Hand-over note, visit to a vending operator

The customer runs unattended coffee points in stations, malls and hospitals. They want a robotic coffee barista kiosk: a closed booth where a robot makes espresso, milk and iced drinks to order, day and night. They will take 60 a year, place them on many sites themselves and refill them on daily rounds with staff who are not electricians.

**Site.** Indoors, 10 to 30 °C. The bay is 2.2 m wide, 1.9 m deep and 2.6 m high, with a 1 m service aisle behind. The kiosk arrives in one piece by crane, at 1,100 kg dry at most. Supply is 230 V single-phase, 32 A, for 7.3 kW in all.

**Use.** Passers-by should see the work from the front and both sides. Three finished drinks must be able to wait. Wheelchair users collect too, so a waiting cup stands no more than 1,000 mm above the floor. One filling must last for 60 drinks of 350 ml.

**Loads.** The robot handles 2 kg besides its own hand. Someone will lean on the order screen with 300 N, and push on the closed pickup point with 200 N.

**Safety.** No hand may meet moving machinery. If power fails, nothing may drop or come unlocked.

**Must fit.**
- Paper cups, 90 mm across the rim, 60 at the base, 110 high.
- Their fleet appliances: two-group espresso machine, 730 mm wide, 58 mm portafilters; two grinders, 196 each; ice dispenser, 324; tamper, 130; puck remover, 124.
- Spare robot tools to ISO 9409-1-50-4-M6.

**Cost.** Works cost of €60,000, appliances included.

**Us.** A general machine builder: machining, sheet metal, welding, printing, electrical assembly and a paint line. We buy in castings, forgings, mouldings, extrusions, stampings, gears, glass, circuit boards and standard drives.

---

**What the brief asks of the structure**

Four cases size the kiosk: the arm stretched out with 2 kg, 300 N on the order screen, 200 N on a closed pickup point, and the crane lift. At 60 a year, tooling weighs heavily. A €15,000 mould would add €250 to each kiosk in the first year, for one cover. So I use sawn tube, laser-cut and folded sheet, sand castings and printed covers.

**One row of appliances sets the width**

The appliances add up to 1,700 mm, or 1,766 with gaps. Standing some along the sides would shorten the row but block more of the side views. One row along the back fits a body 1,900 wide and leaves three sides glazed; only the small milk station stands apart, by the left window. The body is 1,500 deep. Its last 250 is a dry electrical bay behind a lining; electrics under the counter would share a space with bottles and drains.

Two rear doors serve cabinet and bay. Each sweeps about 860 mm into the aisle, where a single door would need twice that.

**The arm hangs from the roof**

Between the appliances' fronts and the pickup places lies a strip of counter about 500 mm deep. An arm standing there on a 140 mm base leaves 180 on each side, while the hand alone measures 261 from the J5 axis to the cup. A gantry would still need three wrist axes to handle portafilters. So a six-axis arm hangs on the centre line, 190 mm in front of the middle, with its shoulder 450 above the counter. Links of 375 and 350 and a 114 wrist offset reach 839 mm to the wrist.

A ready-made arm of this reach could take a quarter of the cost aim. I build ours from bought reducers, motors, brakes and bearings in three sizes.

**Torque, axis by axis**

I allow 2.6 kg for the upper arm, 3.0 for the forearm, 1.1 for each wrist housing and 1.2 for the gripper. With the arm level and stretched:

| Axis | Needs | Rated / peak |
|---|---|---|
| J1 | acceleration only | 87 / 157 N m |
| J2 | 9.81 × 6.7 kg m = 66 N m | 87 / 157 |
| J3 | 9.81 × 3.2 = 31 N m | 52 / 82 |
| J4 | 9.81 × 0.9 = 9 N m | 10 / 28 |
| J5 | 9.81 × 0.7 = 7 N m | 10 / 28 |
| J6 | about 1 N m, for 2 kg held 50 mm off centre | 10 / 28 |

The largest motor gives 1.25 N m. Through 100:1, at 70%, that is 87 N m. J1 turns about 6 kg m², its own rotor included, so it reaches 120°/s in roughly 0.15 s.

Spring brakes sit on the motor shafts. J2's holds 2.2 × 100 = 220 N m against 66, J3's 130 against 31 and J4's 60 against 9, so the arm stays up without power. Each output face has six screws and two dowels. J1's six M5 on a 40 mm circle see up to 2 × 70 / (6 × 0.02) = 1.2 kN each from the still arm's tilt, and 2.6 kN at J2's peak torque.

The links are A356 sand castings with milled seats. A cast web under each long cover closes the link into a tube, so the printed PA12 cover carries no load.

**A hand for cups and portafilters**

A gear motor of 1.5 N m drives two racks through a pinion of 7.2 mm pitch radius: 1.5 / 0.0072 / 2 = 104 N at each jaw. Rubber pads take the cup. A portafilter must not slip while it is turned 35° in its group, so two 5 mm pins in each finger enter holes in its grip block. The gripper comes off whole by four screws, and the coupling behind it by four more. The flange then has the bolt circle, pilot, dowel and 63 mm rim of ISO 9409-1-50-4-M6. The seal behind needs 68 mm, but a tool that centres on the rim wouldn't go over that, so the last 10 mm are turned down to 63.

**Handing over a cup without opening the work cell**

A hatch at counter level would put the cup at 1,130 mm, too high, and the customer's hand in the arm's space. Instead each of three lifts lowers its cup by 252 mm into a cell of its own. A steel gate then slides over the cell, and only after that does the shutter drop. The arm can go on working.

All nine movements use bought lead-screw slides. A 0.15 N m brake on an 8 mm lead holds 2π × 0.15 / 0.008 = 118 N before friction, against about 13 N of lift and cup.

The shutter is 5 mm acrylic. It laps a steel jamb by 10 mm at each side, which leaves 136 free. If 200 N falls on a strip 100 high, the stress is 200 × 136 / 4 / 417 = 16 MPa.

**Frame, doors and order screen**

The frame is welded S235 hollow section. Aluminium tube of the same size would sag three times as far. The roof frame bolts on separately, so heavy appliances can be lowered in first. Two 80 × 40 × 4 beams carry the arm.

The recessed plinth leaves each corner post only 9 × 27 mm above the base frame; the 3 mm floor pan and its lip would have to carry the rest. So a 12 mm steel bracket, welded to base frame and pan, lies under each post's foot. A quarter of 985 kg, 13 mm outside the frame, puts 31 N m on its 52 mm width, or 25 MPa. It lies behind the pan's lip and costs no toe room.

The order screen reaches 38 mm past the left front door's outer edge, so that door turns at the seam between the front doors. On the screen's lower edge, 300 N acts 175 mm in front of the door: 52 N m, or about 630 N on the upper M5 mounting screw. A 4 mm plate backs the door skin there.

Doors and side windows are bolted by springs and opened by solenoids. Without power, a key opens the rear doors, and cable pulls inside release the rest.

**Water, waste and wet surfaces**

Sixty drinks can take 21 litres, more than one 19-litre bottle. Two bottles leave 17 litres for rinsing, within the 25-litre waste tank. Two magazines hold 150 cups. Counter, wells and cells are stainless, and wells and cells drain to the tank.

**Power and cables**

Mains enters through a lockable isolator and then a screwed steel box, so refill staff reach nothing live. The box sheds 150 W through about 2.2 m² at 5.5 W/m²K, a rise of 12 K over the bay's air, and has no fan. How warm the bay gets is to be measured; if the devices pass their rated temperature, the box needs one. Fans air the cabinet and bay, and two more draw off heat above the espresso machine and ice dispenser.

The arm's cable runs through the hollow joints. A stop drops all drives and cell appliances; refrigerator and logic stay on.

**Assembly and service**

1. Weld and coat the frame; set refrigerator, bottles, pumps and waste tank in the cabinet; fit counter, lining and switch box.
2. Hang the pickup cells, then lower in the appliances and screw them down from below.
3. Bolt on the roof, and bring the finished arm in through the front opening.
4. Fit glass, panels, doors and sign.

The side windows swing 95° for service.

**Check against the brief**

- Space: met with everything shut, 1,928 × 1,675 × 2,350 mm over switches and screen; missed during refilling. An open side window reaches 1.3 m out, beyond the bay, so it can be opened only where the floor beside the bay is free. Cups and beans are refilled through it: is that floor free at every site? If not, refilling must move to the rear aisle, which takes another layout: the bay leaves only 136 mm at each side, too little to stand in. The front doors open 0.9 m out in front, also beyond the bay: is that allowed?
- Rear aisle: met, about 860 of 1,000 mm.
- Mass: estimated at 860 to 985 kg dry, below 1,100; weigh the first one. M16 eye bolts are rated for 500 kg each at 45°, so two of the four would carry 1,000 kg, barely more than the kiosk. They are therefore M20, rated for 860 kg each at 45°, so that two carry 1,720 kg. Their plates are 30 mm thick and take 28.5 mm of thread. But each post hangs from the roof frame by one M10 screw, whose head bears on a 3 mm tube wall. With two corners carrying, that is 985 × 9.81 / 2 = 4.8 kN each; the wall's bending must be worked out before release, and a thicker pad welded in if it fails. The lift is to be proof-tested.
- Supply: met. 7.3 kW is 31.7 A, but that counts the two power supplies at their output. With their losses of about 150 W it would be 32.4 A, so the computer never runs foamer and grinders together. That takes off 800 W and leaves 6.65 kW, or 29 A.
- 10 to 30 °C: to be tested, with every appliance running.
- View from three sides: met in front, missed in part at the sides; milk station, grinders and ice dispenser hide part of the side views. Only another layout would clear them, so we ask the operator whether the gaps between show enough.
- Three waiting drinks: met.
- Cup height: met, 880 mm of at most 1,000.
- 60 drinks: met on water, cups, milk (a 64-litre refrigerator for 21 litres at most) and beans (about 2 kg in two hoppers, for 60 × 18 g = 1.1 kg). Syrup, 4 × 750 ml, is to be checked against the recipes; rinsing use to be tested.
- 2 kg payload: met on joint torque with the arm still. J4 then holds 9 of its rated 10 N m, so fast moves are to be tested.
- 300 N on the screen, 200 N on a shutter: the shutter's 16 MPa is well under the 70 or so at which acrylic breaks, and the screw's 630 N under the 8 kN proof load of an M5 in class 8.8; the whole load paths are to be tested.
- Hands kept from machinery: shutter and gate interlocks and the arm's safety zones to be tested. The joints could otherwise reach glass and appliances.
- Power failure: arm and lifts hold by calculation, and springs keep the bolts shut. The gripper's brake is to be tested with a full cup.
- Cups and appliances: cup size and appliance widths met, but each portafilter needs the keyed grip block. The operator must confirm that the appliances have data ports, and the espresso machine 120 mm between its drip grid and the portafilters, which must be bottomless. Tool flange: met, for tools that centre on its pilot and for those that centre on its 63 mm rim. Jaw force on paper cups and the torque that locks a portafilter are to be tested.
- Cost: not costed. Our own arm, sand castings, printed covers and folded sheet serve it, but the parts list must be priced against the €60,000 before release.

One more weak spot: the sum for the post brackets covers a still load, and leaves out their welds and the thin tube walls behind them. So the first frame needs a load test, standing and on the crane.

**Not ready for release**

The operator's answers on the floor round the bay, the side views and the appliances hold up the release, as do the price and the sum for the roof frame's screws. The other layout that the first two answers may call for is not in the model below.

design.py (build123d, millimetres) builds the pieces and their assembly, and ends with product, the parts list, where each made piece names the folder of its shop programs. Part 1 of 6:

FILE: design.py
"""24/7 Robo Café: a glazed coffee kiosk with a ceiling-hung six-axis arm, a cup gripper and three pickup lifts."""

from collections import defaultdict
from functools import cache
from math import acos, asin, atan, cos, degrees, hypot, pi, radians, sin, tan
from types import SimpleNamespace

from build123d import *


X, Y, Z = Vector(1, 0, 0), Vector(0, 1, 0), Vector(0, 0, 1)
SIDES = (-1, 1)
CORNERS = [(-1, -1), (1, -1), (1, 1), (-1, 1)]
CUT = Mode.SUBTRACT

# ---- Screws
CLEAR = {2.5: 2.9, 3: 3.4, 4: 4.5, 5: 5.5, 6: 6.6, 8: 9, 10: 11}
SPOT = {3: 7.3, 4: 8, 5: 10, 6: 11, 8: 15, 10: 18}
PITCH = {2.5: 0.45, 3: 0.5, 4: 0.7, 5: 0.8, 6: 1, 8: 1.25, 10: 1.5, 12: 1.75, 16: 2, 20: 2.5}
CAP_HEAD = {2.5: (4.5, 2), 3: (5.5, 2.5), 4: (7, 3), 5: (8.5, 4), 6: (10, 5), 8: (13, 6), 10: (16, 8)}  # ISO 4762: head, key
BUTTON_HEAD = {3: (5.7, 1.65, 2), 4: (7.6, 2.2, 2.5), 5: (9.5, 2.75, 3), 6: (10.5, 3.3, 4)}  # ISO 7380: head, height, key
RIVET_NUT = {4: (6.1, 10.5), 5: (7.1, 11.5), 6: (9.1, 14)}  # hole and length; they give thin walls a full thread
LEAD = 0.5  # lead-in chamfer

# ---- Kiosk: plan and levels
HALF_W, HALF_D, HEIGHT = 950, 750, 2350
FLOOR_Z, COUNTER_Z, CEILING_Z, RIM_Z, ROOF_Z = 70, 1130, 1962, 2050, 2095
SHEET, FLOOR_T, FLOOR_LIP, ROOF_T = 2, 3, 16, 1.5
ROOF_TOP = ROOF_Z + ROOF_T
TUBE_WALL, TUBE_R, LIGHT_WALL = 3, 5, 2
SHIM_T, SHIM_D = 2, 18  # side panels and ceiling go in with this gap on each side, and are packed to the welded frame at their screws

# ---- Base frame and plinth
BASE_TUBE, BASE_X, BASE_Y = 50, 910, 692
BASE_Z = FLOOR_Z - FLOOR_T - BASE_TUBE
BASE_CROSS_XS = [k * (BASE_X - BASE_TUBE / 2) / 2 for k in range(-2, 3)]
FEET = [(sx * 760, sy * (BASE_Y - BASE_TUBE / 2)) for sx, sy in CORNERS]
FOOT_PLATE, FOOT_PLATE_T, FOOT_NUT, FOOT_KEY_HOLE = (60, 38), 6, (24, 16), 13  # the feet are levelled from inside the cabinet
PLINTH_Z, PLINTH_RETURN, PLINTH_SEAM_X = (2, 54), 68, -90  # the covers end under the post brackets
GLAND_AT, INTAKE_AT = (700, 590), (220, 540)

# ---- Posts, rails and roof frame
POST_W, POST_D, POST_INSET, POST_CAP_T, POST_BRACKET_T = 45, 80, 5, 12, 12
POST_X, POST_Y = HALF_W - POST_INSET - POST_W, HALF_D - POST_INSET - POST_D  # inner faces
POSTS = [(sx * (POST_X + POST_W / 2), sy * (POST_Y + POST_D / 2)) for sx, sy in CORNERS]
COVER_X, COVER_Y, COVER_R, COVER_T = 36, 64, 16, 2.4
GLASS_T = 6
RAIL_W, RAIL_H = 40, 30
RAIL_X, RAIL_Y = HALF_W - GLASS_T - SHEET, HALF_D - GLASS_T - SHEET  # outer faces
RAIL_Z = COUNTER_Z - SHEET - RAIL_H
CROSS_RAIL_YS = (-540, -85, 520)
BEARER_XS = (-689, -485, -105, 543)  # beside the feet of the appliances
RIM_W, RIM_H, RIM_CAP_T = 50, ROOF_Z - RIM_Z, 3
BEAM_W, BEAM_H, BEAM_WALL, BEAM_X = 40, 80, 4, 130
ARM_PLATE, ARM_PLATE_T = 260, 12
LIFTING_PLATE, LIFTING_PLATE_T, EYE_AT = (130, 160), 30, (835, 590)  # four eyes inside the sign box take the slings

# ---- Panels, doors and windows
DOOR_Z, DOOR_GAP, DOOR_T, DOOR_X, SEAM_X, SEAM = (FLOOR_Z + 4, RAIL_Z - 4), 4, 32, 890, -83, 6
PIVOT_X, LEFT_PIVOT_X, PIVOT_Y, PIVOT_D = 876, -116, 733, 8  # each heel clears its neighbour by 3; the left door turns at the seam, as its screen overhangs the corner
DOOR_SWING, PIVOT_WASHER_T = 105, 1.6
LOCK_POST, REAR_RAIL_SETBACK = 40, 6
LOCK_POST_XS, LOCK_POST_Y = (-866, SEAM_X + (SEAM + LOCK_POST) / 2), -HALF_D + DOOR_T + LOCK_POST / 2
REAR_RAIL_Y = HALF_D - DOOR_T - REAR_RAIL_SETBACK - RAIL_W / 2
LOCK, LOCK_PITCH, LOCK_Z, REAR_LOCK_X = (25, 50, 70), 30, 600, 60
BOLT_D, BOLT_THROW, BOLT_COLLAR, BOLT_BACK, KEY_HOLE = 8, 7, (11, 3), 18, 18
STRIKE, STRIKE_T, STRIKE_GAP, STRIKE_HOLE = (28, 20, 30), 3, 2, BOLT_D + 1  # foot, width, height
STRIKE_SLOT = BOLT_D + 6  # along its door or window, for the sag and the welded frame's scatter
SILL_LOCK_Y, SILL_LOCK, SILL_STRIKE, SILL_STRIKE_Z = -610, (-27, 7), (50, 34), COUNTER_Z + 1.5  # at each window's lower front corner
STOP_AT, ISOLATOR_AT, SWITCH_THREAD = (-540, 1030), (540, 900), 22  # y and z on the right side panel
STIFFENER_X, STIFFENER_T = (-875, -500), 4
STILE, STILE_X = (40, 30), 115  # a tube up the free edge of each rear door
REBATE, REBATE_T, REBATE_GAP = (320, 25), 6, 1  # at sill and head, behind the rear doors' free corners
PULL_XS, PULL_Y, PULL_THREAD = [-720 + 50 * k for k in range(4)], 684, 10  # the hand releases of front doors and side windows, inside the left rear door
PULL_PLATE, PULL_PLATE_T = (210, 50), 3
STAY_D, STAY_AT = 3, 5
DOOR_STAY = (300, 47, 55)  # from the hinge; across and up between its ends
PANEL_FLANGE, PANEL_LIP, PANEL_SCREW_ZS = 44, 20, (200, 584, 968)
WINDOW_Z, GLASS_Z, GLASS_EDGE, FRAME_LAP = (1136, 1960), (1106, 2028), 14, 0.4
FRONT_WINDOW, LEFT_WINDOW, RIGHT_WINDOW = (-830, 830), (-635, 415), (-550, 495)
SIDE_PANE_Y = (6 - POST_Y, POST_Y - GLASS_EDGE)  # it laps its frame by 24 at the least
HINGE_X, HINGE_Y, HINGE_ZS, WINDOW_SWING = HALF_W - POST_INSET, POST_Y - 6, (1260, 1890), 95  # the side windows open for service
HINGE_D, HINGE_L, HINGE_LEAF, HINGE_PITCH, WINDOW_GAP, WINDOW_LOCK_Y = 10, 100, 3, 60, 4, -480
SASH, SASH_YS, SASH_Z = (25, 20), (-647, 580), (COUNTER_Z + 4, CEILING_Z + 4)  # two stiles and a head of tube behind each side window's border
SASH_HEAD_L = SASH_YS[1] - SASH_YS[0] + SASH[1]
LINK_L, LINK_W, LINK_T, LINK_Z, LINK_PIVOT = 650, 16, 8, RIM_Z - 13, (920, HINGE_Y - 400)  # each side window's stay turns under the roof rim and slides in a track
TRACK_W, TRACK_T, TRACK_Z, TRACK_END, SLOT_X, SLOT_W = 39, 3, LINK_Z - 1, 16, 914, PIVOT_D + 0.6
SIGN_X, SIGN_Y, SIGN_AT, SIGN_FLANGE, SIGN_INSET = 914, 690, -25, 30, 20
SIGN_SCREWS = {**{(0, s): [(x, SIGN_AT + s * (SIGN_Y - SIGN_INSET)) for x in (-740, 0, 740)] for s in SIDES}, **{(s, 0): [(s * (SIGN_X - SIGN_INSET), SIGN_AT + y) for y in (-480, 0, 480)] for s in SIDES}}
ROOF_SHEET = (2 * HALF_W - 24, 2 * HALF_D - 24)
ROOF_SCREW_YS = (-600, 0, 600)
FAN, FAN_T, FAN_PITCH, ROOF_FANS = 120, 25, 105, [(-450, 565), (450, 565)]
EXTRACTORS, DUCT_D, ROOF_LEAD_AT = [(260, 200), (720, 330)], 125, (-330, 590)  # over the espresso machine and the ice dispenser

# ---- Work cell
LINING_Y, LINING_FLANGE = 500, 40
LINING_SCREWS = [(x, CROSS_RAIL_YS[2] + 6) for x in (-800, -470, 470, 800)]
CEILING_SCREW_YS, CEILING_SCREW_Z = (-510, -60, 440), RIM_Z + 18
RIB_YS, RIB_H, RIB_FLANGE = (-700, -420, 60), 40, 25  # on top of the ceiling
CAMERAS, SPOT_AT = [(-800, -285), (800, -305)], (-800, -355)
DISPLAY_X, DISPLAY_Z, DISPLAY = -190, 1805, (908, 280, 45)
DISPLAY_SCREWS = [(DISPLAY_X + sx * 200, DISPLAY_Z + sz * 100) for sx, sz in CORNERS]  # VESA 400 x 200
WELL_X, WELL_Y, WELL_DEPTH, WELL_SLOPE = (-600, 860), (-505, -120), 55, 50
WELL_FALL, DRAIN_BORE = 10, 24  # the well's floor falls to its drain
CUP_RIM, CUP_TOP, CUP_BASE, CUP_H = 90, 86, 60, 110  # 350 ml paper cup
BASIN_X, BASIN_Y = (-762, -606), (-270, -110)  # under the tap
STATION_Y, STATION_PITCH, STATION_D = -630, 160, 100
CELL_XS = [60 + k * STATION_PITCH for k in range(3)]
PAD_XS = [CELL_XS[0] + k * STATION_PITCH for k in (-3, -2, -1, 3, 4)]
ESPRESSO_X, ESPRESSO_W, ESPRESSO_FEET = 180, 730, [(sx * 320, 220 + sy * 190) for sx, sy in CORNERS]
GROUP_X, GROUP_Y, GROUP_Z, GRID_Z = 125, 10, 305, 160  # raised groups and bottomless portafilters leave 120 over the drip grid for the cup
BASKET_R, BASKET_Z, LUG_R, LUG_Z, LUG_ARC, LOCKED_AT, LOCK_TURN = 35, (-25, 12), 39.5, (4, 9), 36, 20, 35  # 58 mm portafilter in its bayonet
GRINDER_XS, GRINDER_W, GRINDER_H, HOPPER_Y = (-788, -590), 194, 447, 280
GRINDER_FEET = [(sx * 72, 325 + sy * 135) for sx, sy in CORNERS]
ICE_X, ICE_W, ICE_FEET = 718, 324, [(sx * 132, 230 + sy * 190) for sx, sy in CORNERS]
TAP_AT = (-790, -140)
MILK_X, MILK_W, MILK_Y, MILK_H, THROAT_Y, THROAT_Z = -795, 160, (-590, -298), 407, -444, (26, 271)
FOAMER_Y, FOAMER_D, FOAMER_PITCH = -368, 56, 76
HATCH_AT, HATCH, HATCH_LAP = (-445, 340), (230, 90), (22, 12)  # the way to the foamer's hoses and leads, on the side toward the arm
DRIP_CUP_D = 96  # under the foamer's nozzle
INLET, INLET_PITCH, INLET_ROWS = (280, 8), 18, 22  # slots in the lining behind the ice dispenser
MILK_SCREWS, MILK_HOSE_AT = [(MILK_X + s * 50, MILK_Y[0] + 85) for s in SIDES], (MILK_X, -475)
TAMPER_AT, SCRAPER_AT = (-405, 215), (-270, 170)
SCRAPER_BORE, SCRAPER_H, SCRAPER_LEAD_AT = 71, 180, (SCRAPER_AT[0], SCRAPER_AT[1] + 51)
BASKET_BORE, BASKET_DEPTH, BLADE_GAP = 58.4, 26, 0.5  # the blade runs this far off the floor of the upturned basket
HANDLE, HANDLE_Z, HANDLE_Y = 26, -12, (52, 150)  # the portafilter's grip block
MAGAZINES, MAGAZINE_D = [(TAMPER_AT[0], 0), (SCRAPER_AT[0], 0)], 110
GROMMETS, GROMMET_D, BUSHING_D = [(GRINDER_XS[0], 380), (GRINDER_XS[1], 380), (ESPRESSO_X, 330), (ICE_X, 330)], 36, 28
SILL_BOLT_HOLE, HOLD_DOWN_HOLE = BOLT_D + 3, 7  # plain holes in the counter; ISO 273 coarse for the appliances' M6 screws
LEAK_TRAY, LEAK_AT, BOTTLE_WALL = (980, 600, 30), (370, 130), 1.5

# ---- Pickup cells
PICKUP_X, PICKUP_Z, PICKUP, BEZEL_W, REVEAL_D = CELL_XS[1], 962, (476, 173), 10, 40
CELL_FLOOR_Z, CELL_Y = 858, (-699, CROSS_RAIL_YS[0] - RAIL_W / 2)
CELL_LIP, COLLAR_W, COLLAR_H, CELL_DRAIN = 20, 22, 10, (50, -597)  # each cell is a tight pan with a drain
CELL_W, SENSOR_Z, CELL_FLANGE = 3 * STATION_PITCH + 16, 920, 30
CELL_SCREWS = [(PICKUP_X + k * STATION_PITCH / 2, CROSS_RAIL_YS[0]) for k in (-3, -1, 1, 3)]
PLATFORM_T, STEM, STEM_TAP, LIFT_STROKE, SHUTTER_STROKE = 8, 16, 16, 252, 186
SLIDE_W, SLIDE_BED, SLIDE_H, SLIDE_END, CARRIAGE_L, CARRIAGE_PITCH = 30, 18, 30, 12, 50, 30
SLIDE_MOTOR_L = 92  # stepper, encoder and brake
SLIDE_TOP = CELL_FLOOR_Z - 6
CARRIAGE_Z = SLIDE_TOP - SLIDE_END - CARRIAGE_L / 2
LIFT_PLATE_Y, LIFT_PLATE_T, LIFT_PLATE_H = STATION_Y - STEM / 2 - SLIDE_H, 3, 340
SHUTTER, SHUTTER_T, SHUTTER_SHIFT, SHUTTER_TOP, SAFETY_EDGE = (156, 182), 5, 45, 1056, (7, 12)
GATE_W, GATE_T, GATE_Z, GATE_STROKE = 146, 3, 1058, 128  # it roofs the cell once the lift is down, and so parts the customer from the arm
GATE_SLIDE_Y, GATE_BRACKET = CELL_Y[1] + 4, (48, 200, 26)
MULLION_W, JAMB_Z = 24, (CELL_FLOOR_Z - SHEET + CELL_LIP, SHUTTER_TOP)
HANGER_W, HANGER_LEG, HANGER_SLOT, HANGER_Y = 12, 19, 9.5, 3 * RAIL_W / 4 - RAIL_Y  # the jambs hang the front of the cells from the front rail
HANGER_SCREWS = [(x, HANGER_Y) for x, y in CELL_SCREWS]

# ---- Order station
SCREEN_X, SCREEN_FOOT, SCREEN_TILT, SCREEN, SCREEN_T = -826, (-925, 1075), 25, (204, 310), 36
SCREEN_WINDOW = (170, 280)
TERMINAL_X, TERMINAL_FOOT, TERMINAL_TILT, TERMINAL, TERMINAL_T = -550, (-857, 1033), 27, (74, 98), 24
MOUNT, MOUNT_T, MOUNT_Z, MOUNT_PITCH, BRACKET_W = (82, 96), 3, 1038, 64, 76
SLOT_AT, SLOT, PRINTER_PITCH = (-534, 928), (102, 7), 140

# ---- Electrical bay
PLATE_W, PLATE_Y, BOX_D, BOX_Z = 1040, LINING_Y + 14, 140, (COUNTER_Z + SHEET, CEILING_Z - SHEET)  # the plate is folded into a box, which a screwed lid shuts
LID_T, LID_LIP, LID_GAP, LID_LUG, LID_SCREW_ZS = 1, 18, 1, 30, (1190, 1546, 1902)
ENTRY, ENTRY_PITCH, ENTRY_HOLE, ENTRY_Y, BOX_GLAND_X = (176, 36), 14, 10, 600, 325  # each lead leaves the box through a membrane of its own
ENTRIES = [(x, -1) for x in (-310, -110, 90)] + [(-310, 1)]  # x, and bottom or top
ENTRY_HOLES = [((k - 5.5) * ENTRY_PITCH, s * ENTRY_PITCH / 2) for k in range(12) for s in SIDES]
DIN_ZS, DIN_L, DIN_PITCH = (1330, 1560, 1790), 860, 820
KIOSK_BOARD, KIOSK_BOARD_AT, SPACER_H, SPACER_D = (190, 100), (-250, 1200), 10, 4.2
KIOSK_BOARD_HOLES = [(k * (KIOSK_BOARD[0] / 2 - 5), s * (KIOSK_BOARD[1] / 2 - 5)) for k in (-1, 0, 1) for s in SIDES]
KIOSK_SLIDES = [f"{kind} {n}" for n in (1, 2, 3) for kind in ("lift", "gate", "shutter")] + ["puck remover"]
KIOSK_SENSORS = ["cup 1", "cup 2", "cup 3", "waste level", "leak"]
KIOSK_OUTPUTS = ["front locks", "rear locks", "left locks", "right locks", "fans", "lamp", "water pump", "syrup pump", "tap valve"]
KIOSK_PLUGS = {"supply": (78, 30), "bus": (78, -6), "slide supply": (82, -30), **{name: (-84, 34 - 12 * k) for k, name in enumerate(KIOSK_SENSORS)},
               **{name: (15 * k - 76, -35) for k, name in enumerate(KIOSK_SLIDES)}, **{name: (12 * k - 48, 35) for k, name in enumerate(KIOSK_OUTPUTS)}}
BOARD_T, EARTH_AT = 1.6, (440, 1200)

# ---- Arm: lengths, and the angles at which it stands
ARM_Y, MOUNT_FACE_Z = -190, 1805
GASKET_SQUEEZE, COVER_GAP = 0.5, 1  # foam gaskets fill the gaps under caps and covers; they are drawn free
BASE_TO_SHOULDER, UPPER_ARM, FOREARM = 225, 375, 350
TURN, ELBOW_FOLD, WRIST_LEAN, WRIST_TURN, TOOL_ROLL = 43, 130, 17, 50, 25
CAST_WALL, CAST_R, COVER_WALL, DRAFT, STOCK, CAP_GAP = 4, 2, 2.5, tan(radians(1.2)), 1.5, 1.2
PEDESTAL_H = ROOF_Z - BEAM_H - ARM_PLATE_T - MOUNT_FACE_Z
PEDESTAL_W, PEDESTAL_TAPER, PEDESTAL_R, PEDESTAL_WALL, PEDESTAL_FLOOR = 140, 0.16, 30, 7, 14
PEDESTAL_FLANGE, PEDESTAL_FLANGE_T, PEDESTAL_BOLT, CABLE_HOLE = 220, 14, 92, 40
BASE_D, BASE_FLANGE_T, BASE_PCD, BASE_SCALLOP, BASE_DOWEL, BASE_DOWEL_DEPTH = 140, 12, 120, 18, 5, 11
BASE_FLARE = [(49, 50), (51, 72), (55, 93), (63, 115), (68.5, 128)]  # radius, height over the output face

# ---- Joint units. z runs from the output face into the housing
TUBE_D, TUBE_BORE, TUBE_PILOT = 10, 8, 3
SHAFT_BORE, SHAFT_END, SHAFT_TIP, SHAFT_ROTOR, SHAFT_COLLAR, BUSH_D, BUSH_L = 10.6, 14.8, 13, 16.5, 17.6, 11, 6
SHAFT_HEX, DISC_PLAY = 13, 0.1  # across flats
WAVE_HEX = SHAFT_HEX - 0.05  # under the wave generator, which is turned against the flats as its compound cures, and so centred
BEARING_BORE, BEARING_D, BEARING_W, BEARING_LIP, WASHER_GAP = 15, 24, 5, 21, 0.6  # 6802
FIT, BOND = 0.01, 0.03
RING_FRONT, RING_PILOT, SEAL_W, SEAM_GAP, SHIELD_T = 5, 3.5, 4, 1, 3
BRAKE_PILOT, BRAKE_FOOT, CARRIER_D, CARRIER_PCD, CARRIER_T, CAP_FLOOR = 38, 7, 50, 44, 7, 3.5
DRIVE_D, DRIVE_HOLE, DRIVE_NOTCH, LEAD_HOLE, LEAD_POCKET_DEPTH = 56, 11, 9, 4.2, 6
DRIVE_PLUGS, PLUG_R, BRAKE_PLUG = {"motor": 90, "power": -48, "logic": -132}, 25.5, (0, -15.6)  # the mouths look outward at these angles
DOWEL, DOWEL_L, RATIO = 3, 8, 100
FLEX_PILOT, FLEX_PILOT_L, KEEPER_SINK, STACK_PIN_L, STACK_HOLE, STACK_DEPTH = 16, 2.5, 3, 18, 3.1, 5.5
BUSH_BORE, OUTPUT_RING_D = TUBE_D + 0.18, 29  # pressing in closes the bush to 10.11


def polar(d, count, start=0):
    return [(d / 2 * cos(radians(start + k * 360 / count)), d / 2 * sin(radians(start + k * 360 / count))) for k in range(count)]


def joint_size(**sizes):
    j = SimpleNamespace(**sizes)
    j.face = j.ring_w - RING_PILOT  # end of the housing link
    j.skirt = j.face - SEAM_GAP  # end of the driven link
    j.shield = j.spline + j.spline_w
    j.motor = j.shield + SHIELD_T
    j.bearing_1 = j.shield + 0.5
    j.stator = j.shield + 7
    j.bearing_2 = j.stator + j.stator_l + 1
    j.brake = j.bearing_2 + 8
    j.carrier = j.brake + j.brake_t
    j.board = j.carrier + CARRIER_T
    j.ring_holes, j.out_holes, j.dowel = polar(j.ring_pcd, 6, 30), polar(j.out_pcd, 6), polar(j.out_pcd, 3, 30)[:2]
    j.keepers, j.stack_pin = polar(j.out_pcd, 2, 90), polar(j.ring_pcd, 1)
    j.brake_holes = polar(j.brake_pcd, 3)
    j.lead_at = (0, (j.stator_d - j.lead_pocket - 1) / 2)  # a pocket in the floor, behind the end winding
    j.lead_bush = (j.motor_d - j.lead_pocket) / 2 - j.lead_at[1]  # it lines the hole from the pocket to the outside
    return j


J25 = joint_size(size=25, barrel=96, ring_d=85, ring_w=18.5, inner_d=62, seal_d=91, ring_pcd=75, ring_screw=(4, 55), out_pcd=40, out_screw=(5, 35), plate=8, boss=7,
                 cup_d=63, pilot_d=67, spline_d=85, spline=40.5, spline_w=10, stator_d=60, rotor_d=36, stator_l=24, motor_d=66, motor_flange=8, lead_pocket=8,
                 brake_t=14, brake_pcd=59, brake_torque=2.2, motor_torque=1.25, watts=260, rated=87, peak=157)
J20 = joint_size(size=20, barrel=86, ring_d=70, ring_w=16.5, inner_d=50, seal_d=78, ring_pcd=62, ring_screw=(3, 50), out_pcd=32, out_screw=(4, 30), plate=7, boss=6,
                 cup_d=51, pilot_d=54, spline_d=70, spline=36, spline_w=7.5, stator_d=50, rotor_d=30, stator_l=20, motor_d=56, motor_flange=9, lead_pocket=8,
                 brake_t=12, brake_pcd=50, brake_torque=1.3, motor_torque=0.75, watts=200, rated=52, peak=82)
J14 = joint_size(size=14, barrel=70, ring_d=55, ring_w=16.5, inner_d=34, seal_d=63, ring_pcd=44, ring_screw=(3, 40), out_pcd=22, out_screw=(3, 30), plate=6, boss=5,
                 cup_d=35.5, pilot_d=38, spline_d=50, spline=31, spline_w=6, stator_d=38, rotor_d=24, stator_l=14, motor_d=50, motor_flange=0, lead_pocket=5,
                 brake_t=10, brake_pcd=44, brake_torque=0.6, motor_torque=0.23, watts=70, rated=10, peak=28)
BOARD_HOLES, CAP_POSTS = polar(CARRIER_PCD, 3, 30), polar(CARRIER_PCD, 2)

# ---- Corner housings: the barrel lies along x and drives toward +x, the neck rises along z to the joint before
SHOULDER = SimpleNamespace(j=J25, front=81, neck=78, back=58, edge=24, blend=16, cap=[(-3, -70), (-3, 45, 14), (-85, 45), (-85, -70)])
WRIST = SimpleNamespace(j=J14, front=65, neck=49, back=36, edge=14, blend=12, cap=[(22, -55), (22, -8, 8), (-14, -8, 8), (-14, 32, 8), (-62, 32), (-62, -55)])
BASE_H = BASE_TO_SHOULDER - SHOULDER.neck
PLUG_D = 10

# ---- Long links: x along the link, the open side at z = 0, the barrels toward +z
UPPER = SimpleNamespace(length=UPPER_ARM, ends=(J25, J20), rim=123, faces=(42, 44), tops=(56, 56), depth=41, swell=53, cover=34, edge=30, posts=(100, 280), post_y=22)
FORE = SimpleNamespace(length=FOREARM, ends=(J20, J14), rim=-6, faces=(85, 66), tops=(72, 53), depth=34, swell=50, cover=34, edge=22, posts=(90, 265), post_y=18)
UPPER.floors = [z - j.plate - STOCK for z, j in zip(UPPER.faces, UPPER.ends)]  # how deep each barrel is hollow
FORE.floors = [z - j.spline - STOCK for z, j in zip(FORE.faces, FORE.ends)]
POST_DIA, POST_TAP, LINK_WEB = 12, 10, 4  # under its cover a web closes each link into a tube
BOSS_H, BOSS_TOP = 17, 11  # the cover's screws go into bosses on the web, which end clear of the link's back

# ---- Tool flange (ISO 9409-1-50-4-M6) and gripper
FLANGE_D, FLANGE_RIM, FLANGE_T, FLANGE_PILOT, FLANGE_PCD, FLANGE_DOWEL = 68, (63, 10), 14, 31.5, 50, 6  # the seal needs the 68, tools the rim
GRIPPER, GRIPPER_R, GRIPPER_FOOT, GRIPPER_SPIGOT, GRIPPER_COVER_T = (70, 52, 84), 8, 10, 4, 3
COUPLING_D, COUPLING_H = 65, 17
COUPLING_DOWELS, SOCKET_D, BOLT_RELIEF = [(0, 20), (-24, 0)], 14, (6, 36)  # the long screws' holes are stepped
GRIP_MOTOR_D, GRIP_MOTOR_L, GRIP_WEB, GRIP_MOTOR_PCD = 28, 66, 6, 24
MODULE, PINION_TEETH, BACKLASH, PINION_BORE, PINION_FLAT = 0.8, 18, 0.1, 6, 2.5
PINION_R = MODULE * PINION_TEETH / 2
RACK_X, RACK_Y, RACK_H, RACK_PLAY = (-30, 5), (PINION_R - MODULE, PINION_R + 7.2), 8, 0.05  # with the jaws shut
JAW_STROKE, JAW_OPEN, RACK_WAY, RACK_WAY_R = 25, 5, 66, 3  # as drawn the pads hold a cup; wide open, the tips are 97 apart
FOOT_X, FOOT_Y, FOOT_H, FINGER_SCREW_XS = (-9, 5), (8.4, 14.4), 18, (-5.5, 1.5)
FINGER_W, FINGER_T, FINGER_ROOT, CUP_R, CUP_Z, PAD_T, PAD_W, PAD_ARC = 21, 7, (10, 22), 38, 98, 2, 14, 40
FINGER_UNDER, SLOT_COVER_T, SLOT_COVER_LAP = GRIPPER_COVER_T + 2.7, 2.5, (1.5, 2.6)  # a strip under each finger keeps its slot covered over the whole stroke
GRIP_PIN, GRIP_PIN_L, GRIP_PIN_ZS, HANDLE_SEAT = 5, 16, (30, 52), 22  # two pins in each finger key the portafilter's grip block, whose end lies at HANDLE_SEAT
GRIPPER_COVER_SCREWS, GRIPPER_BOLTS = [(sx * 29, sy * 21) for sx, sy in CORNERS], [(sx * 8, sy * 21) for sx, sy in CORNERS]


# ======== Sketches and features that many pieces share

def outline(points, plane=Plane.XY):
    """A polygon; a third number rounds that corner."""
    with BuildSketch(plane) as sketch:
        Polygon(*[p[:2] for p in points], align=None)
        for p in points:
            if len(p) > 2 and p[2]:
                fillet(sketch.vertices().sort_by_distance((*p[:2], 0))[0], p[2])
    return sketch.sketch


def rectangle(x0, x1, y0, y1, r=0):
    return [(x0, y0, r), (x1, y0, r), (x1, y1, r), (x0, y1, r)]


def centred(w, h, r=0, at=(0, 0)):
    return rectangle(at[0] - w / 2, at[0] + w / 2, at[1] - h / 2, at[1] + h / 2, r)


def circles(points, d, plane):
    with BuildSketch(plane) as sketch:
        with Locations(*points):
            Circle(d / 2)
    return sketch.sketch


def prism(points, a, b, plane=Plane.XY, mode=Mode.ADD):
    extrude(outline(points, plane.offset(a)), b - a, dir=plane.z_dir, mode=mode)


def pins(points, d, a, b, plane=Plane.XY, mode=Mode.ADD):
    extrude(circles(points, d, plane.offset(a)), b - a, dir=plane.z_dir, mode=mode)


def holes(points, d, a, b, plane=Plane.XY):
    pins(points, d, a, b, plane, CUT)


def long_hole(at, length, d, a, b, plane=Plane.XY, turn=0):
    with BuildSketch(plane.offset(a)) as sketch:
        with Locations(at):
            SlotOverall(length, d, rotation=turn)
    extrude(sketch.sketch, b - a, dir=plane.z_dir, mode=CUT)


def spin(profile, plane=Plane.XY, mode=Mode.ADD):
    """Revolves (radius, height) points about the plane's z."""
    revolve(outline(profile, Plane(plane.origin, plane.x_dir, -plane.y_dir)), Axis(plane.origin, plane.z_dir), mode=mode)


def sleeve(bore, d, a, b, mode=Mode.ADD):
    spin(rectangle(bore / 2, d / 2, a, b), mode=mode)


def pierce(place, points, way, d, depth=12):
    """Holes round points given in the kiosk's frame, in a piece that lies on the plane place."""
    turned = place.to_local_coords(place.origin + way)
    add([Solid.make_cylinder(d / 2, depth, Plane(place.to_local_coords(Vector(p)) - turned * depth / 2, z_dir=turned)) for p in points], mode=CUT)


def on(place, *point):
    return tuple(place.to_local_coords(Vector(point)))[:2]


def level(points, z):
    return [(x, y, z) for x, y in points]


def moved(points, at):
    return [(x + at[0], y + at[1]) for x, y in points]


def flange(a, b, t, leg, angle=90, plane=Plane.XY):
    """Folds a flange on the edge a to b of a flat (metal on its left), inside radius t. leg: its straight length, or its outline.
    Gives the flange's own plane, in which y runs away from the bend."""
    a, b = (plane.from_local_coords((*p, 0)) for p in (a, b))
    edge, half = Plane((a + b) / 2, a - b, plane.z_dir), (a - b).length / 2
    pivot = Axis(edge.from_local_coords((0, 0, 2 * t if angle > 0 else -t)), edge.x_dir * (1 if angle > 0 else -1))
    revolve(outline(rectangle(-half, half, 0, t), Plane(edge.origin, edge.x_dir, -edge.y_dir)), pivot, abs(angle))
    lift = Pos(0, 0, 2 * t if angle > 0 else -t)
    folded = Plane(edge.location * lift * Rot(angle, 0, 0) * lift.inverse())
    prism([(-half, 0), (half, 0), *(leg if isinstance(leg, list) else [(half, leg), (-half, leg)])], 0, t, folded)
    return folded


def tray(w, h, t, left=0, right=0, bottom=0, top=0):
    """A sheet w by h over its flanges, which rise along z to the heights given."""
    x0, x1, y0, y1 = -w / 2 + 2 * t * bool(left), w / 2 - 2 * t * bool(right), -h / 2 + 2 * t * bool(bottom), h / 2 - 2 * t * bool(top)
    prism(rectangle(x0, x1, y0, y1), 0, t)
    for height, a, b in ((bottom, (x0, y0), (x1, y0)), (right, (x1, y0), (x1, y1)), (top, (x1, y1), (x0, y1)), (left, (x0, y1), (x0, y0))):
        if height:
            flange(a, b, t, height - 2 * t)


def tube(length, w, h, wall=TUBE_WALL):
    """Steel hollow section along x."""
    prism(centred(w, h, TUBE_R + wall - TUBE_WALL), -length / 2, length / 2, Plane.YZ)
    prism(centred(w - 2 * wall, h - 2 * wall, TUBE_R - TUBE_WALL), -length / 2, length / 2, Plane.YZ, CUT)


def wire(points, d, bend):
    """A bent rod or pipe through points."""
    with BuildLine() as path:
        FilletPolyline(*points, radius=bend)
    sweep(circles([(0, 0)], d, Plane(points[0], z_dir=Vector(points[1]) - Vector(points[0]))), path.wire())


def mid(pair):
    return (pair[0] + pair[1]) / 2


def span(pair):
    return pair[1] - pair[0]


AXIS = [(0, 0)]
SIDE = Plane.YZ  # (y, z) outlines, drawn along x
FRONT = Plane.XZ  # (x, z) outlines, drawn toward -y


# ======== Frame: MIG-welded hollow sections, powder coated

FLOOR_ON = {s: Plane((s * HALF_W / 2, 0, FLOOR_Z), s * X, -Z) for s in SIDES}
PIVOTS = [(LEFT_PIVOT_X, -PIVOT_Y), *((sx * PIVOT_X, sy * PIVOT_Y) for sx, sy in CORNERS[1:])]
FAN_HOLES = [(s * FAN_PITCH / 2, s * FAN_PITCH / 2) for s in SIDES]
BASE_RAIL_L, BASE_CROSS_L = 2 * BASE_X - 8, 2 * (BASE_Y - BASE_TUBE)
POST_L, CROSS_RAIL_L = RIM_Z - POST_CAP_T - FLOOR_Z, 2 * (RAIL_X - RAIL_W)
RIM_X, RIM_Y = HALF_W - RIM_W / 2, HALF_D - RIM_W / 2
NUT_HOLE = {d: hole for d, (hole, length) in RIVET_NUT.items()}
HINGE_SCREW_ZS = [z + s * HINGE_PITCH / 2 for z in HINGE_ZS for s in SIDES]
WINDOW_LOCK_X, SILL_LOCK_X = RAIL_X - LOCK_POST / 2, RAIL_X - RAIL_W / 2
EYES = [(sx * EYE_AT[0], sy * EYE_AT[1]) for sx, sy in CORNERS]


@cache
def make_base_rail():
    with BuildPart() as part:
        tube(BASE_RAIL_L, BASE_TUBE, BASE_TUBE)
        holes([(x, 0) for x, y in FEET[:2]], FOOT_NUT[0] + 1, -BASE_TUBE / 2, 0)
        holes([(x, 0) for x, y in FEET[:2]], FOOT_KEY_HOLE, 0, BASE_TUBE / 2)
    return part.part


@cache
def make_base_cross():
    with BuildPart() as part:
        tube(BASE_CROSS_L, BASE_TUBE, BASE_TUBE)
    return part.part


@cache
def make_foot_plate():
    with BuildPart() as part:
        prism(centred(*FOOT_PLATE, 4), 0, FOOT_PLATE_T)
        holes(AXIS, 17.5, 0, FOOT_PLATE_T)
    return part.part


@cache
def make_base_cap():
    with BuildPart() as part:
        prism(centred(BASE_TUBE, BASE_TUBE, TUBE_R), 0, TUBE_WALL)
    return part.part


@cache
def make_post_bracket():
    """It carries a post's foot outside the base frame, whose corner is the origin. Its notch leaves room for a door's pivot."""
    x, y = HALF_W - 2 * FLOOR_T - BASE_X, HALF_D - 2 * FLOOR_T - BASE_Y
    with BuildPart() as part:
        prism([(x, y, 4), (-24, y), (-24, 28, 6), (-90, 28), (-90, 0), (0, 0), (0, -92), (x, -92)], 0, POST_BRACKET_T)
    return part.part


def grille(at, t):
    """Slots that a finger can't pass, over a fan."""
    for k, length in enumerate((56, 84, 100, 108, 108, 100, 84, 56)):
        prism(centred(length, 8, 3, (at[0], at[1] + (k - 3.5) * 13)), 0, t, mode=CUT)


@cache
def make_floor_pan(side):
    with BuildPart() as part:
        tray(HALF_W, 2 * HALF_D, FLOOR_T, right=FLOOR_LIP, bottom=FLOOR_LIP, top=FLOOR_LIP)
        pierce(FLOOR_ON[side], level([p for p in PIVOTS if p[0] * side > 0], FLOOR_Z), Z, NUT_HOLE[6])
        pierce(FLOOR_ON[side], level([p for p in FEET if p[0] * side > 0], FLOOR_Z), Z, FOOT_KEY_HOLE)
        if side > 0:
            pierce(FLOOR_ON[side], level([GLAND_AT], FLOOR_Z), Z, 25.4)
            pierce(FLOOR_ON[side], level(moved(FAN_HOLES, INTAKE_AT), FLOOR_Z), Z, NUT_HOLE[4])
            grille(on(FLOOR_ON[side], *INTAKE_AT, FLOOR_Z), FLOOR_T)
    return part.part


def plinth_length(side):
    return BASE_X + SHEET - side * PLINTH_SEAM_X - 1


@cache
def make_plinth_cover(side):
    with BuildPart() as part:
        tray(plinth_length(side), span(PLINTH_Z), SHEET, right=PLINTH_RETURN)
    return part.part


@cache
def make_post(rear):
    with BuildPart() as part:
        tube(POST_L, POST_W, POST_D)
        for d, zs in [(6, PANEL_SCREW_ZS)] + [(5, HINGE_SCREW_ZS)] * rear:
            holes([(z - FLOOR_Z - POST_L / 2, 0) for z in zs], NUT_HOLE[d], 0, POST_D / 2)
    return part.part


@cache
def make_post_cap():
    with BuildPart() as part:
        prism(centred(POST_W, POST_D, TUBE_R), 0, POST_CAP_T)
        holes(AXIS, 10, 0, POST_CAP_T)
    return part.part


@cache
def make_lock_post():
    with BuildPart() as part:
        tube(RAIL_Z - FLOOR_Z, LOCK_POST, LOCK_POST)
        holes([(LOCK_Z - mid((FLOOR_Z, RAIL_Z)) + s * LOCK_PITCH / 2, 0) for s in SIDES], NUT_HOLE[4], 0, LOCK_POST / 2)
    return part.part


@cache
def make_front_rail():
    with BuildPart() as part:
        tube(2 * POST_X, RAIL_W, RAIL_H)
        holes(moved(PIVOTS[:2], (0, RAIL_Y - RAIL_W / 2)), NUT_HOLE[6], -RAIL_H / 2, -RAIL_H / 2 + 2 * TUBE_WALL)
        holes(moved(HANGER_SCREWS, (0, RAIL_Y - RAIL_W / 2)), NUT_HOLE[5], -RAIL_H / 2, 0)
    return part.part


@cache
def make_rear_rail():
    with BuildPart() as part:
        tube(2 * POST_X, RAIL_W, RAIL_H)
        holes([(s * REAR_LOCK_X + k * LOCK_PITCH / 2, REAR_RAIL_SETBACK) for s in SIDES for k in SIDES], NUT_HOLE[4], 0, RAIL_H / 2)
    return part.part


@cache
def make_side_rail():
    with BuildPart() as part:
        tube(2 * POST_Y, RAIL_W, RAIL_H)
        holes([(SILL_LOCK_Y + s * LOCK_PITCH / 2, 0) for s in SIDES], NUT_HOLE[4], -RAIL_H / 2, 0)
        holes([(SILL_LOCK_Y, 0)], BOLT_D + 0.5, -RAIL_H / 2, RAIL_H / 2)
    return part.part


@cache
def make_cross_rail(k):
    with BuildPart() as part:
        tube(CROSS_RAIL_L, RAIL_W, RAIL_H)
        if k == 0:
            holes(moved(CELL_SCREWS, (0, -CROSS_RAIL_YS[k])), NUT_HOLE[5], -RAIL_H / 2, 0)
        if k == 2:
            holes(moved(LINING_SCREWS, (0, -CROSS_RAIL_YS[k])), NUT_HOLE[5], 0, RAIL_H / 2)
    return part.part


@cache
def make_counter_bearer():
    with BuildPart() as part:
        tube(span(CROSS_RAIL_YS[1:]) - RAIL_W, RAIL_W, RAIL_H)
    return part.part


@cache
def make_rim_side():
    """Its +y face looks into the kiosk."""
    with BuildPart() as part:
        tube(2 * (HALF_D - RIM_CAP_T), RIM_W, RIM_H)
        bolts = [(s * POSTS[2][1], RIM_X - POSTS[2][0]) for s in SIDES]
        holes(bolts, CLEAR[10], -RIM_H / 2, 0)
        holes(bolts, SPOT[10], 0, RIM_H / 2)
        holes([(y, 0) for y in ROOF_SCREW_YS], NUT_HOLE[5], 0, RIM_H / 2)
        holes([(s * WINDOW_LOCK_Y + k * LOCK_PITCH / 2, RIM_X - WINDOW_LOCK_X) for s in SIDES for k in SIDES], NUT_HOLE[4], -RIM_H / 2, 0)
        stays = [(s * LINK_PIVOT[1], RIM_X - LINK_PIVOT[0]) for s in SIDES]
        holes(stays, PIVOT_D + 0.3, -RIM_H / 2, 0)
        holes(stays, SPOT[8], 0, RIM_H / 2)
        holes([(s * y, CEILING_SCREW_Z - RIM_Z - RIM_H / 2) for y in CEILING_SCREW_YS for s in SIDES], NUT_HOLE[5], -RIM_W / 2, 0, FRONT)
    return part.part


@cache
def make_rim_rail(rear):
    with BuildPart() as part:
        tube(2 * (HALF_W - RIM_W), RIM_W, RIM_H)
        if rear:
            holes([(s * PIVOT_X, PIVOT_Y - RIM_Y) for s in SIDES], NUT_HOLE[6], -RIM_H / 2, 0)
    return part.part


@cache
def make_rim_cap():
    with BuildPart() as part:
        prism(centred(RIM_W, RIM_H, 2), 0, RIM_CAP_T)
    return part.part


@cache
def make_arm_beam():
    with BuildPart() as part:
        tube(2 * (HALF_D - RIM_W), BEAM_W, BEAM_H, BEAM_WALL)
    return part.part


PEDESTAL_BOLTS = [(sx * PEDESTAL_BOLT, sy * PEDESTAL_BOLT) for sx, sy in CORNERS]


@cache
def make_arm_plate():
    with BuildPart() as part:
        prism(centred(ARM_PLATE, ARM_PLATE, 10), 0, ARM_PLATE_T)
        holes(PEDESTAL_BOLTS, 10, 0, ARM_PLATE_T)
        holes(AXIS, 2 * CABLE_HOLE, 0, ARM_PLATE_T)
    return part.part


@cache
def make_lifting_plate():
    """It fills a corner of the roof frame; the origin lies under the eye."""
    x, y = HALF_W - RIM_W - EYE_AT[0], HALF_D - RIM_W - EYE_AT[1]
    with BuildPart() as part:
        prism([(x - LIFTING_PLATE[0], y - LIFTING_PLATE[1], 40), (x, y - LIFTING_PLATE[1]), (x, y, 8), (x - LIFTING_PLATE[0], y)], 0, LIFTING_PLATE_T)
        holes(AXIS, 20, 0, LIFTING_PLATE_T)
    return part.part


@cache
def make_strike():
    """Its foot is welded to a door or window, and the lock's bolt passes through its leg."""
    foot, width, height = STRIKE
    with BuildPart() as part:
        tray(foot, width, STRIKE_T, left=height)
        long_hole((0, BOLT_BACK), STRIKE_SLOT, STRIKE_HOLE, -foot, 0, SIDE)
    return part.part


@cache
def make_sill_strike():
    """The origin lies on the bolt."""
    x, y = SILL_STRIKE[0] / 2, RAIL_X - SILL_LOCK_X
    with BuildPart() as part:
        prism([(-x, y - SILL_STRIKE[1], 12), (x, y - SILL_STRIKE[1], 12), (x, y), (-x, y)], 0, STRIKE_T)
        long_hole((0, 0), STRIKE_SLOT, STRIKE_HOLE, 0, STRIKE_T)
    return part.part


@cache
def make_door_rebate():
    """A door can't twist about its bolt while both its free corners lie on one."""
    with BuildPart() as part:
        prism([(-REBATE[0] / 2, 0), (REBATE[0] / 2, 0), (REBATE[0] / 2, REBATE[1], 8), (-REBATE[0] / 2, REBATE[1], 8)], 0, REBATE_T)
    return part.part


@cache
def make_release_plate():
    """It hangs under the rear rail."""
    w, h = PULL_PLATE
    with BuildPart() as part:
        prism([(-w / 2, -h / 2, 8), (w / 2, -h / 2, 8), (w / 2, h / 2), (-w / 2, h / 2)], 0, PULL_PLATE_T)
        holes([(x - mid(PULL_XS[::3]), 0) for x in PULL_XS], PULL_THREAD + 0.5, 0, PULL_PLATE_T)
    return part.part


# ======== Skins

def cover_section():
    """The corner of the kiosk is the origin. Four ribs carry the tape."""
    t, rib, r = COVER_T, POST_INSET, COVER_R
    leg = lambda n: [(n, 0), (n, rib), (n - 4, rib), (n - 4, t), (r + 8, t), (r + 8, rib), (r + 4, rib), (r + 4, t)]
    return [(0, 0, r), *leg(COVER_X), (t, t, r - t), *[(y, x) for x, y in leg(COVER_Y)[::-1]]]


@cache
def make_corner_cover():
    with BuildPart() as part:
        prism(cover_section(), 0, RIM_Z - FLOOR_Z)
    return part.part


@cache
def make_side_panel():
    with BuildPart() as part:
        tray(2 * (POST_Y - SHIM_T), span(DOOR_Z), SHEET, PANEL_FLANGE, PANEL_FLANGE, PANEL_LIP, PANEL_LIP)
        holes([(z - mid(DOOR_Z), POST_INSET + POST_W / 2) for z in PANEL_SCREW_ZS], CLEAR[6], -POST_Y, POST_Y, SIDE)
    return part.part


PANEL_ON = {s: Plane((s * HALF_W, 0, mid(DOOR_Z)), -s * Y, -s * X) for s in SIDES}


@cache
def make_right_side_panel():
    with BuildPart() as part:
        add(make_side_panel())
        pierce(PANEL_ON[1], [(HALF_W, *STOP_AT), (HALF_W, *ISOLATOR_AT)], X, SWITCH_THREAD + 0.5)
    return part.part


DOOR_SPAN = {-1: (-DOOR_X, SEAM_X - SEAM / 2), 1: (SEAM_X + SEAM / 2, DOOR_X)}
DOOR_ON = {s: Plane((mid(DOOR_SPAN[s]), -HALF_D, mid(DOOR_Z)), -X, Y) for s in SIDES}
REAR_DOOR_SPAN, REAR_DOOR_Z = (SEAM / 2, DOOR_X), (DOOR_Z[0], RIM_Z - DOOR_GAP)
REAR_DOOR_ON = {s: Plane((s * mid(REAR_DOOR_SPAN), HALF_D, mid(REAR_DOOR_Z)), s * X, -Y) for s in SIDES}
MOUNT_SCREWS = {x: [(x, -HALF_D + SHEET, MOUNT_Z + s * MOUNT_PITCH / 2) for s in SIDES] for x in (SCREEN_X, TERMINAL_X)}
PRINTER_STUDS = [(SLOT_AT[0] + s * PRINTER_PITCH / 2, -HALF_D, SLOT_AT[1] - 30) for s in SIDES]


def door(place, xs, zs, pivot):
    tray(span(xs), span(zs), SHEET, DOOR_T, DOOR_T, DOOR_T, DOOR_T)
    pierce(place, [(*pivot, z) for z in zs], Z, PIVOT_D + 0.3)

@cache
def make_left_door():
    place = DOOR_ON[-1]
    with BuildPart() as part:
        door(place, DOOR_SPAN[-1], DOOR_Z, PIVOTS[0])
        for x, points in MOUNT_SCREWS.items():
            pierce(place, points, Y, CLEAR[5])
            pierce(place, [(x, -HALF_D, MOUNT_Z)], Y, BUSHING_D)
        prism(centred(*SLOT, 3, on(place, SLOT_AT[0], -HALF_D, SLOT_AT[1])), 0, SHEET, mode=CUT)
        pierce(place, PRINTER_STUDS, Y, 4)
    return part.part


@cache
def make_door_stiffener():
    """It backs the screen and the card terminal."""
    centres = [(x - mid(STIFFENER_X), 0) for x in MOUNT_SCREWS]
    with BuildPart() as part:
        prism(centred(span(STIFFENER_X), MOUNT[1], 6), 0, STIFFENER_T)
        holes(centres, BUSHING_D + 10, 0, STIFFENER_T)
        holes([(x, s * MOUNT_PITCH / 2) for x, y in centres for s in SIDES], CLEAR[5], 0, STIFFENER_T)
    return part.part


@cache
def make_right_door():
    place = DOOR_ON[1]
    with BuildPart() as part:
        door(place, DOOR_SPAN[1], DOOR_Z, PIVOTS[1])
        prism(centred(PICKUP[0] + 2 * SHEET + 1, PICKUP[1] + 2 * SHEET + 1, 1, on(place, PICKUP_X, -HALF_D, PICKUP_Z)), 0, SHEET, mode=CUT)
    return part.part


@cache
def make_rear_door():
    with BuildPart() as part:
        door(REAR_DOOR_ON[1], REAR_DOOR_SPAN, REAR_DOOR_Z, PIVOTS[2])
        for y in (s * (760 + 20 * k) for s in SIDES for k in range(8)):
            prism(centred(400, 6, 2, (0, y)), 0, SHEET, mode=CUT)
        for s in SIDES:  # for the lock's key; the door is hung either way up
            holes([(REAR_LOCK_X - mid(REAR_DOOR_SPAN), s * (RAIL_Z + RAIL_H + LOCK[0] / 2 - mid(REAR_DOOR_Z)))], KEY_HOLE, 0, SHEET)
    return part.part


@cache
def make_door_stile():
    with BuildPart() as part:
        tube(span(REAR_DOOR_Z) - 4 * SHEET, *STILE, LIGHT_WALL)
    return part.part


@cache
def make_front_window_frame():
    """Seen from outside; y is the height over the floor."""
    with BuildPart() as part:
        prism(rectangle(-POST_X - FRAME_LAP, POST_X + FRAME_LAP, RAIL_Z + TUBE_R, RIM_Z - 1), 0, SHEET)
        prism(rectangle(*FRONT_WINDOW, *WINDOW_Z, 2), 0, SHEET, mode=CUT)
    return part.part


@cache
def make_side_window_frame(side):
    """Seen from outside, with a notch round each hinge."""
    across = lambda ys: sorted(side * y for y in ys)
    with BuildPart() as part:
        prism(rectangle(*across((WINDOW_GAP - POST_Y, HINGE_Y - 1)), RAIL_Z + TUBE_R, RIM_Z - WINDOW_GAP, 2), 0, SHEET)
        prism(rectangle(*across(RIGHT_WINDOW if side > 0 else LEFT_WINDOW), *WINDOW_Z, 2), 0, SHEET, mode=CUT)
        for z in HINGE_ZS:
            prism(centred(HINGE_D + 2, HINGE_L + 2, at=(side * HINGE_Y, z)), 0, SHEET, mode=CUT)
    return part.part


@cache
def make_sash_tube(length):
    with BuildPart() as part:
        tube(length, *SASH, LIGHT_WALL)
    return part.part


def slider_y(swing):
    """Where the stay's pin lies along the window, in the coordinates of the shut right window."""
    pivot = Vector(LINK_PIVOT[0] - HINGE_X, LINK_PIVOT[1] - HINGE_Y).rotate(Axis.Z, -swing)
    return HINGE_Y + pivot.Y - (LINK_L**2 - (SLOT_X - HINGE_X - pivot.X) ** 2) ** 0.5


SLOT_Y = (slider_y(0) - PIVOT_D, slider_y(WINDOW_SWING) + PIVOT_D / 2)


@cache
def make_stay_track():
    """An angle on the window's head. The end of its slot stops the swing, where the stay has a lever of 294."""
    with BuildPart() as part:
        tray(span(SLOT_Y) + 2 * TRACK_END, TRACK_W, TRACK_T, top=TRACK_Z - SASH_Z[1] - SASH[0])
        with BuildSketch(Plane((0, SLOT_X - RAIL_X + TRACK_W / 2, 0))):
            SlotOverall(span(SLOT_Y), SLOT_W)
        extrude(amount=TRACK_T, mode=CUT)
    return part.part


@cache
def make_window_stay():
    with BuildPart() as part:
        with BuildSketch(Plane((LINK_L / 2, 0, 0))):
            SlotCenterToCenter(LINK_L, LINK_W)
        extrude(amount=LINK_T)
        holes([(0, 0), (LINK_L, 0)], 6, 0, LINK_T)
    return part.part


@cache
def make_pane(half):
    with BuildPart() as part:
        prism(rectangle(-half, half, *GLASS_Z, 2), 0, GLASS_T)
    return part.part


@cache
def make_roof_sheet():
    with BuildPart() as part:
        prism(centred(*ROOF_SHEET, 6), 0, ROOF_T)
        holes([(s * RIM_X, y) for s in SIDES for y in ROOF_SCREW_YS], CLEAR[5], 0, ROOF_T)
        holes([p for row in SIGN_SCREWS.values() for p in row], NUT_HOLE[4], 0, ROOF_T)
        holes(EYES, 22, 0, ROOF_T)
        holes([ROOF_LEAD_AT], BUSHING_D, 0, ROOF_T)
        for at in ROOF_FANS + EXTRACTORS:
            holes(moved(FAN_HOLES, at), NUT_HOLE[4], 0, ROOF_T)
            grille(at, ROOF_T)
    return part.part


SIGN_Z = (ROOF_TOP, HEIGHT)
SIGN_FRONT_ON = {s: Plane((0, SIGN_AT + s * SIGN_Y, mid(SIGN_Z)), s * X, -s * Y) for s in SIDES}
SIGN_SIDE_ON = {s: Plane((s * SIGN_X, SIGN_AT, mid(SIGN_Z)), -s * Y, -s * X) for s in SIDES}


@cache
def make_sign_front():
    x, y = SIGN_X - SIGN_FLANGE - 2, span(SIGN_Z) / 2 - 2 * SHEET
    with BuildPart() as part:
        prism(centred(2 * SIGN_X, 2 * y), 0, SHEET)
        for s in SIDES:
            flange((s * x, s * y), (-s * x, s * y), SHEET, SIGN_FLANGE - 2 * SHEET)
        pierce(SIGN_FRONT_ON[-1], level(SIGN_SCREWS[0, -1], SIGN_Z[0]), Z, CLEAR[4])
    return part.part


@cache
def make_sign_side():
    with BuildPart() as part:
        tray(2 * (SIGN_Y - SHEET), span(SIGN_Z), SHEET, *[SIGN_FLANGE] * 4)
        pierce(SIGN_SIDE_ON[-1], level(SIGN_SCREWS[-1, 0], SIGN_Z[0]), Z, CLEAR[4])
    return part.part


# ======== Work cell

CAMERA_HOLES, SPOT_HOLES = [(s * 30, 0) for s in SIDES], [(0, s * 13) for s in SIDES]
CEILING_UNIT_SCREWS = [p for at in CAMERAS for p in moved(CAMERA_HOLES, at)] + moved(SPOT_HOLES, SPOT_AT)
TAMPER_HOLES, SCRAPER_HOLES = [(0, s * 70) for s in SIDES], [(s * 52, 0) for s in SIDES]
HOLD_DOWN = {"espresso": moved(ESPRESSO_FEET[::2], (ESPRESSO_X, 0)), "ice": moved(ICE_FEET[::2], (ICE_X, 0)), "tamper": moved(TAMPER_HOLES, TAMPER_AT),
             "scraper": moved(SCRAPER_HOLES, SCRAPER_AT), **{x: moved(GRINDER_FEET[::2], (x, 0)) for x in GRINDER_XS}}


def pedestal_width(z):
    return PEDESTAL_W + PEDESTAL_TAPER * z
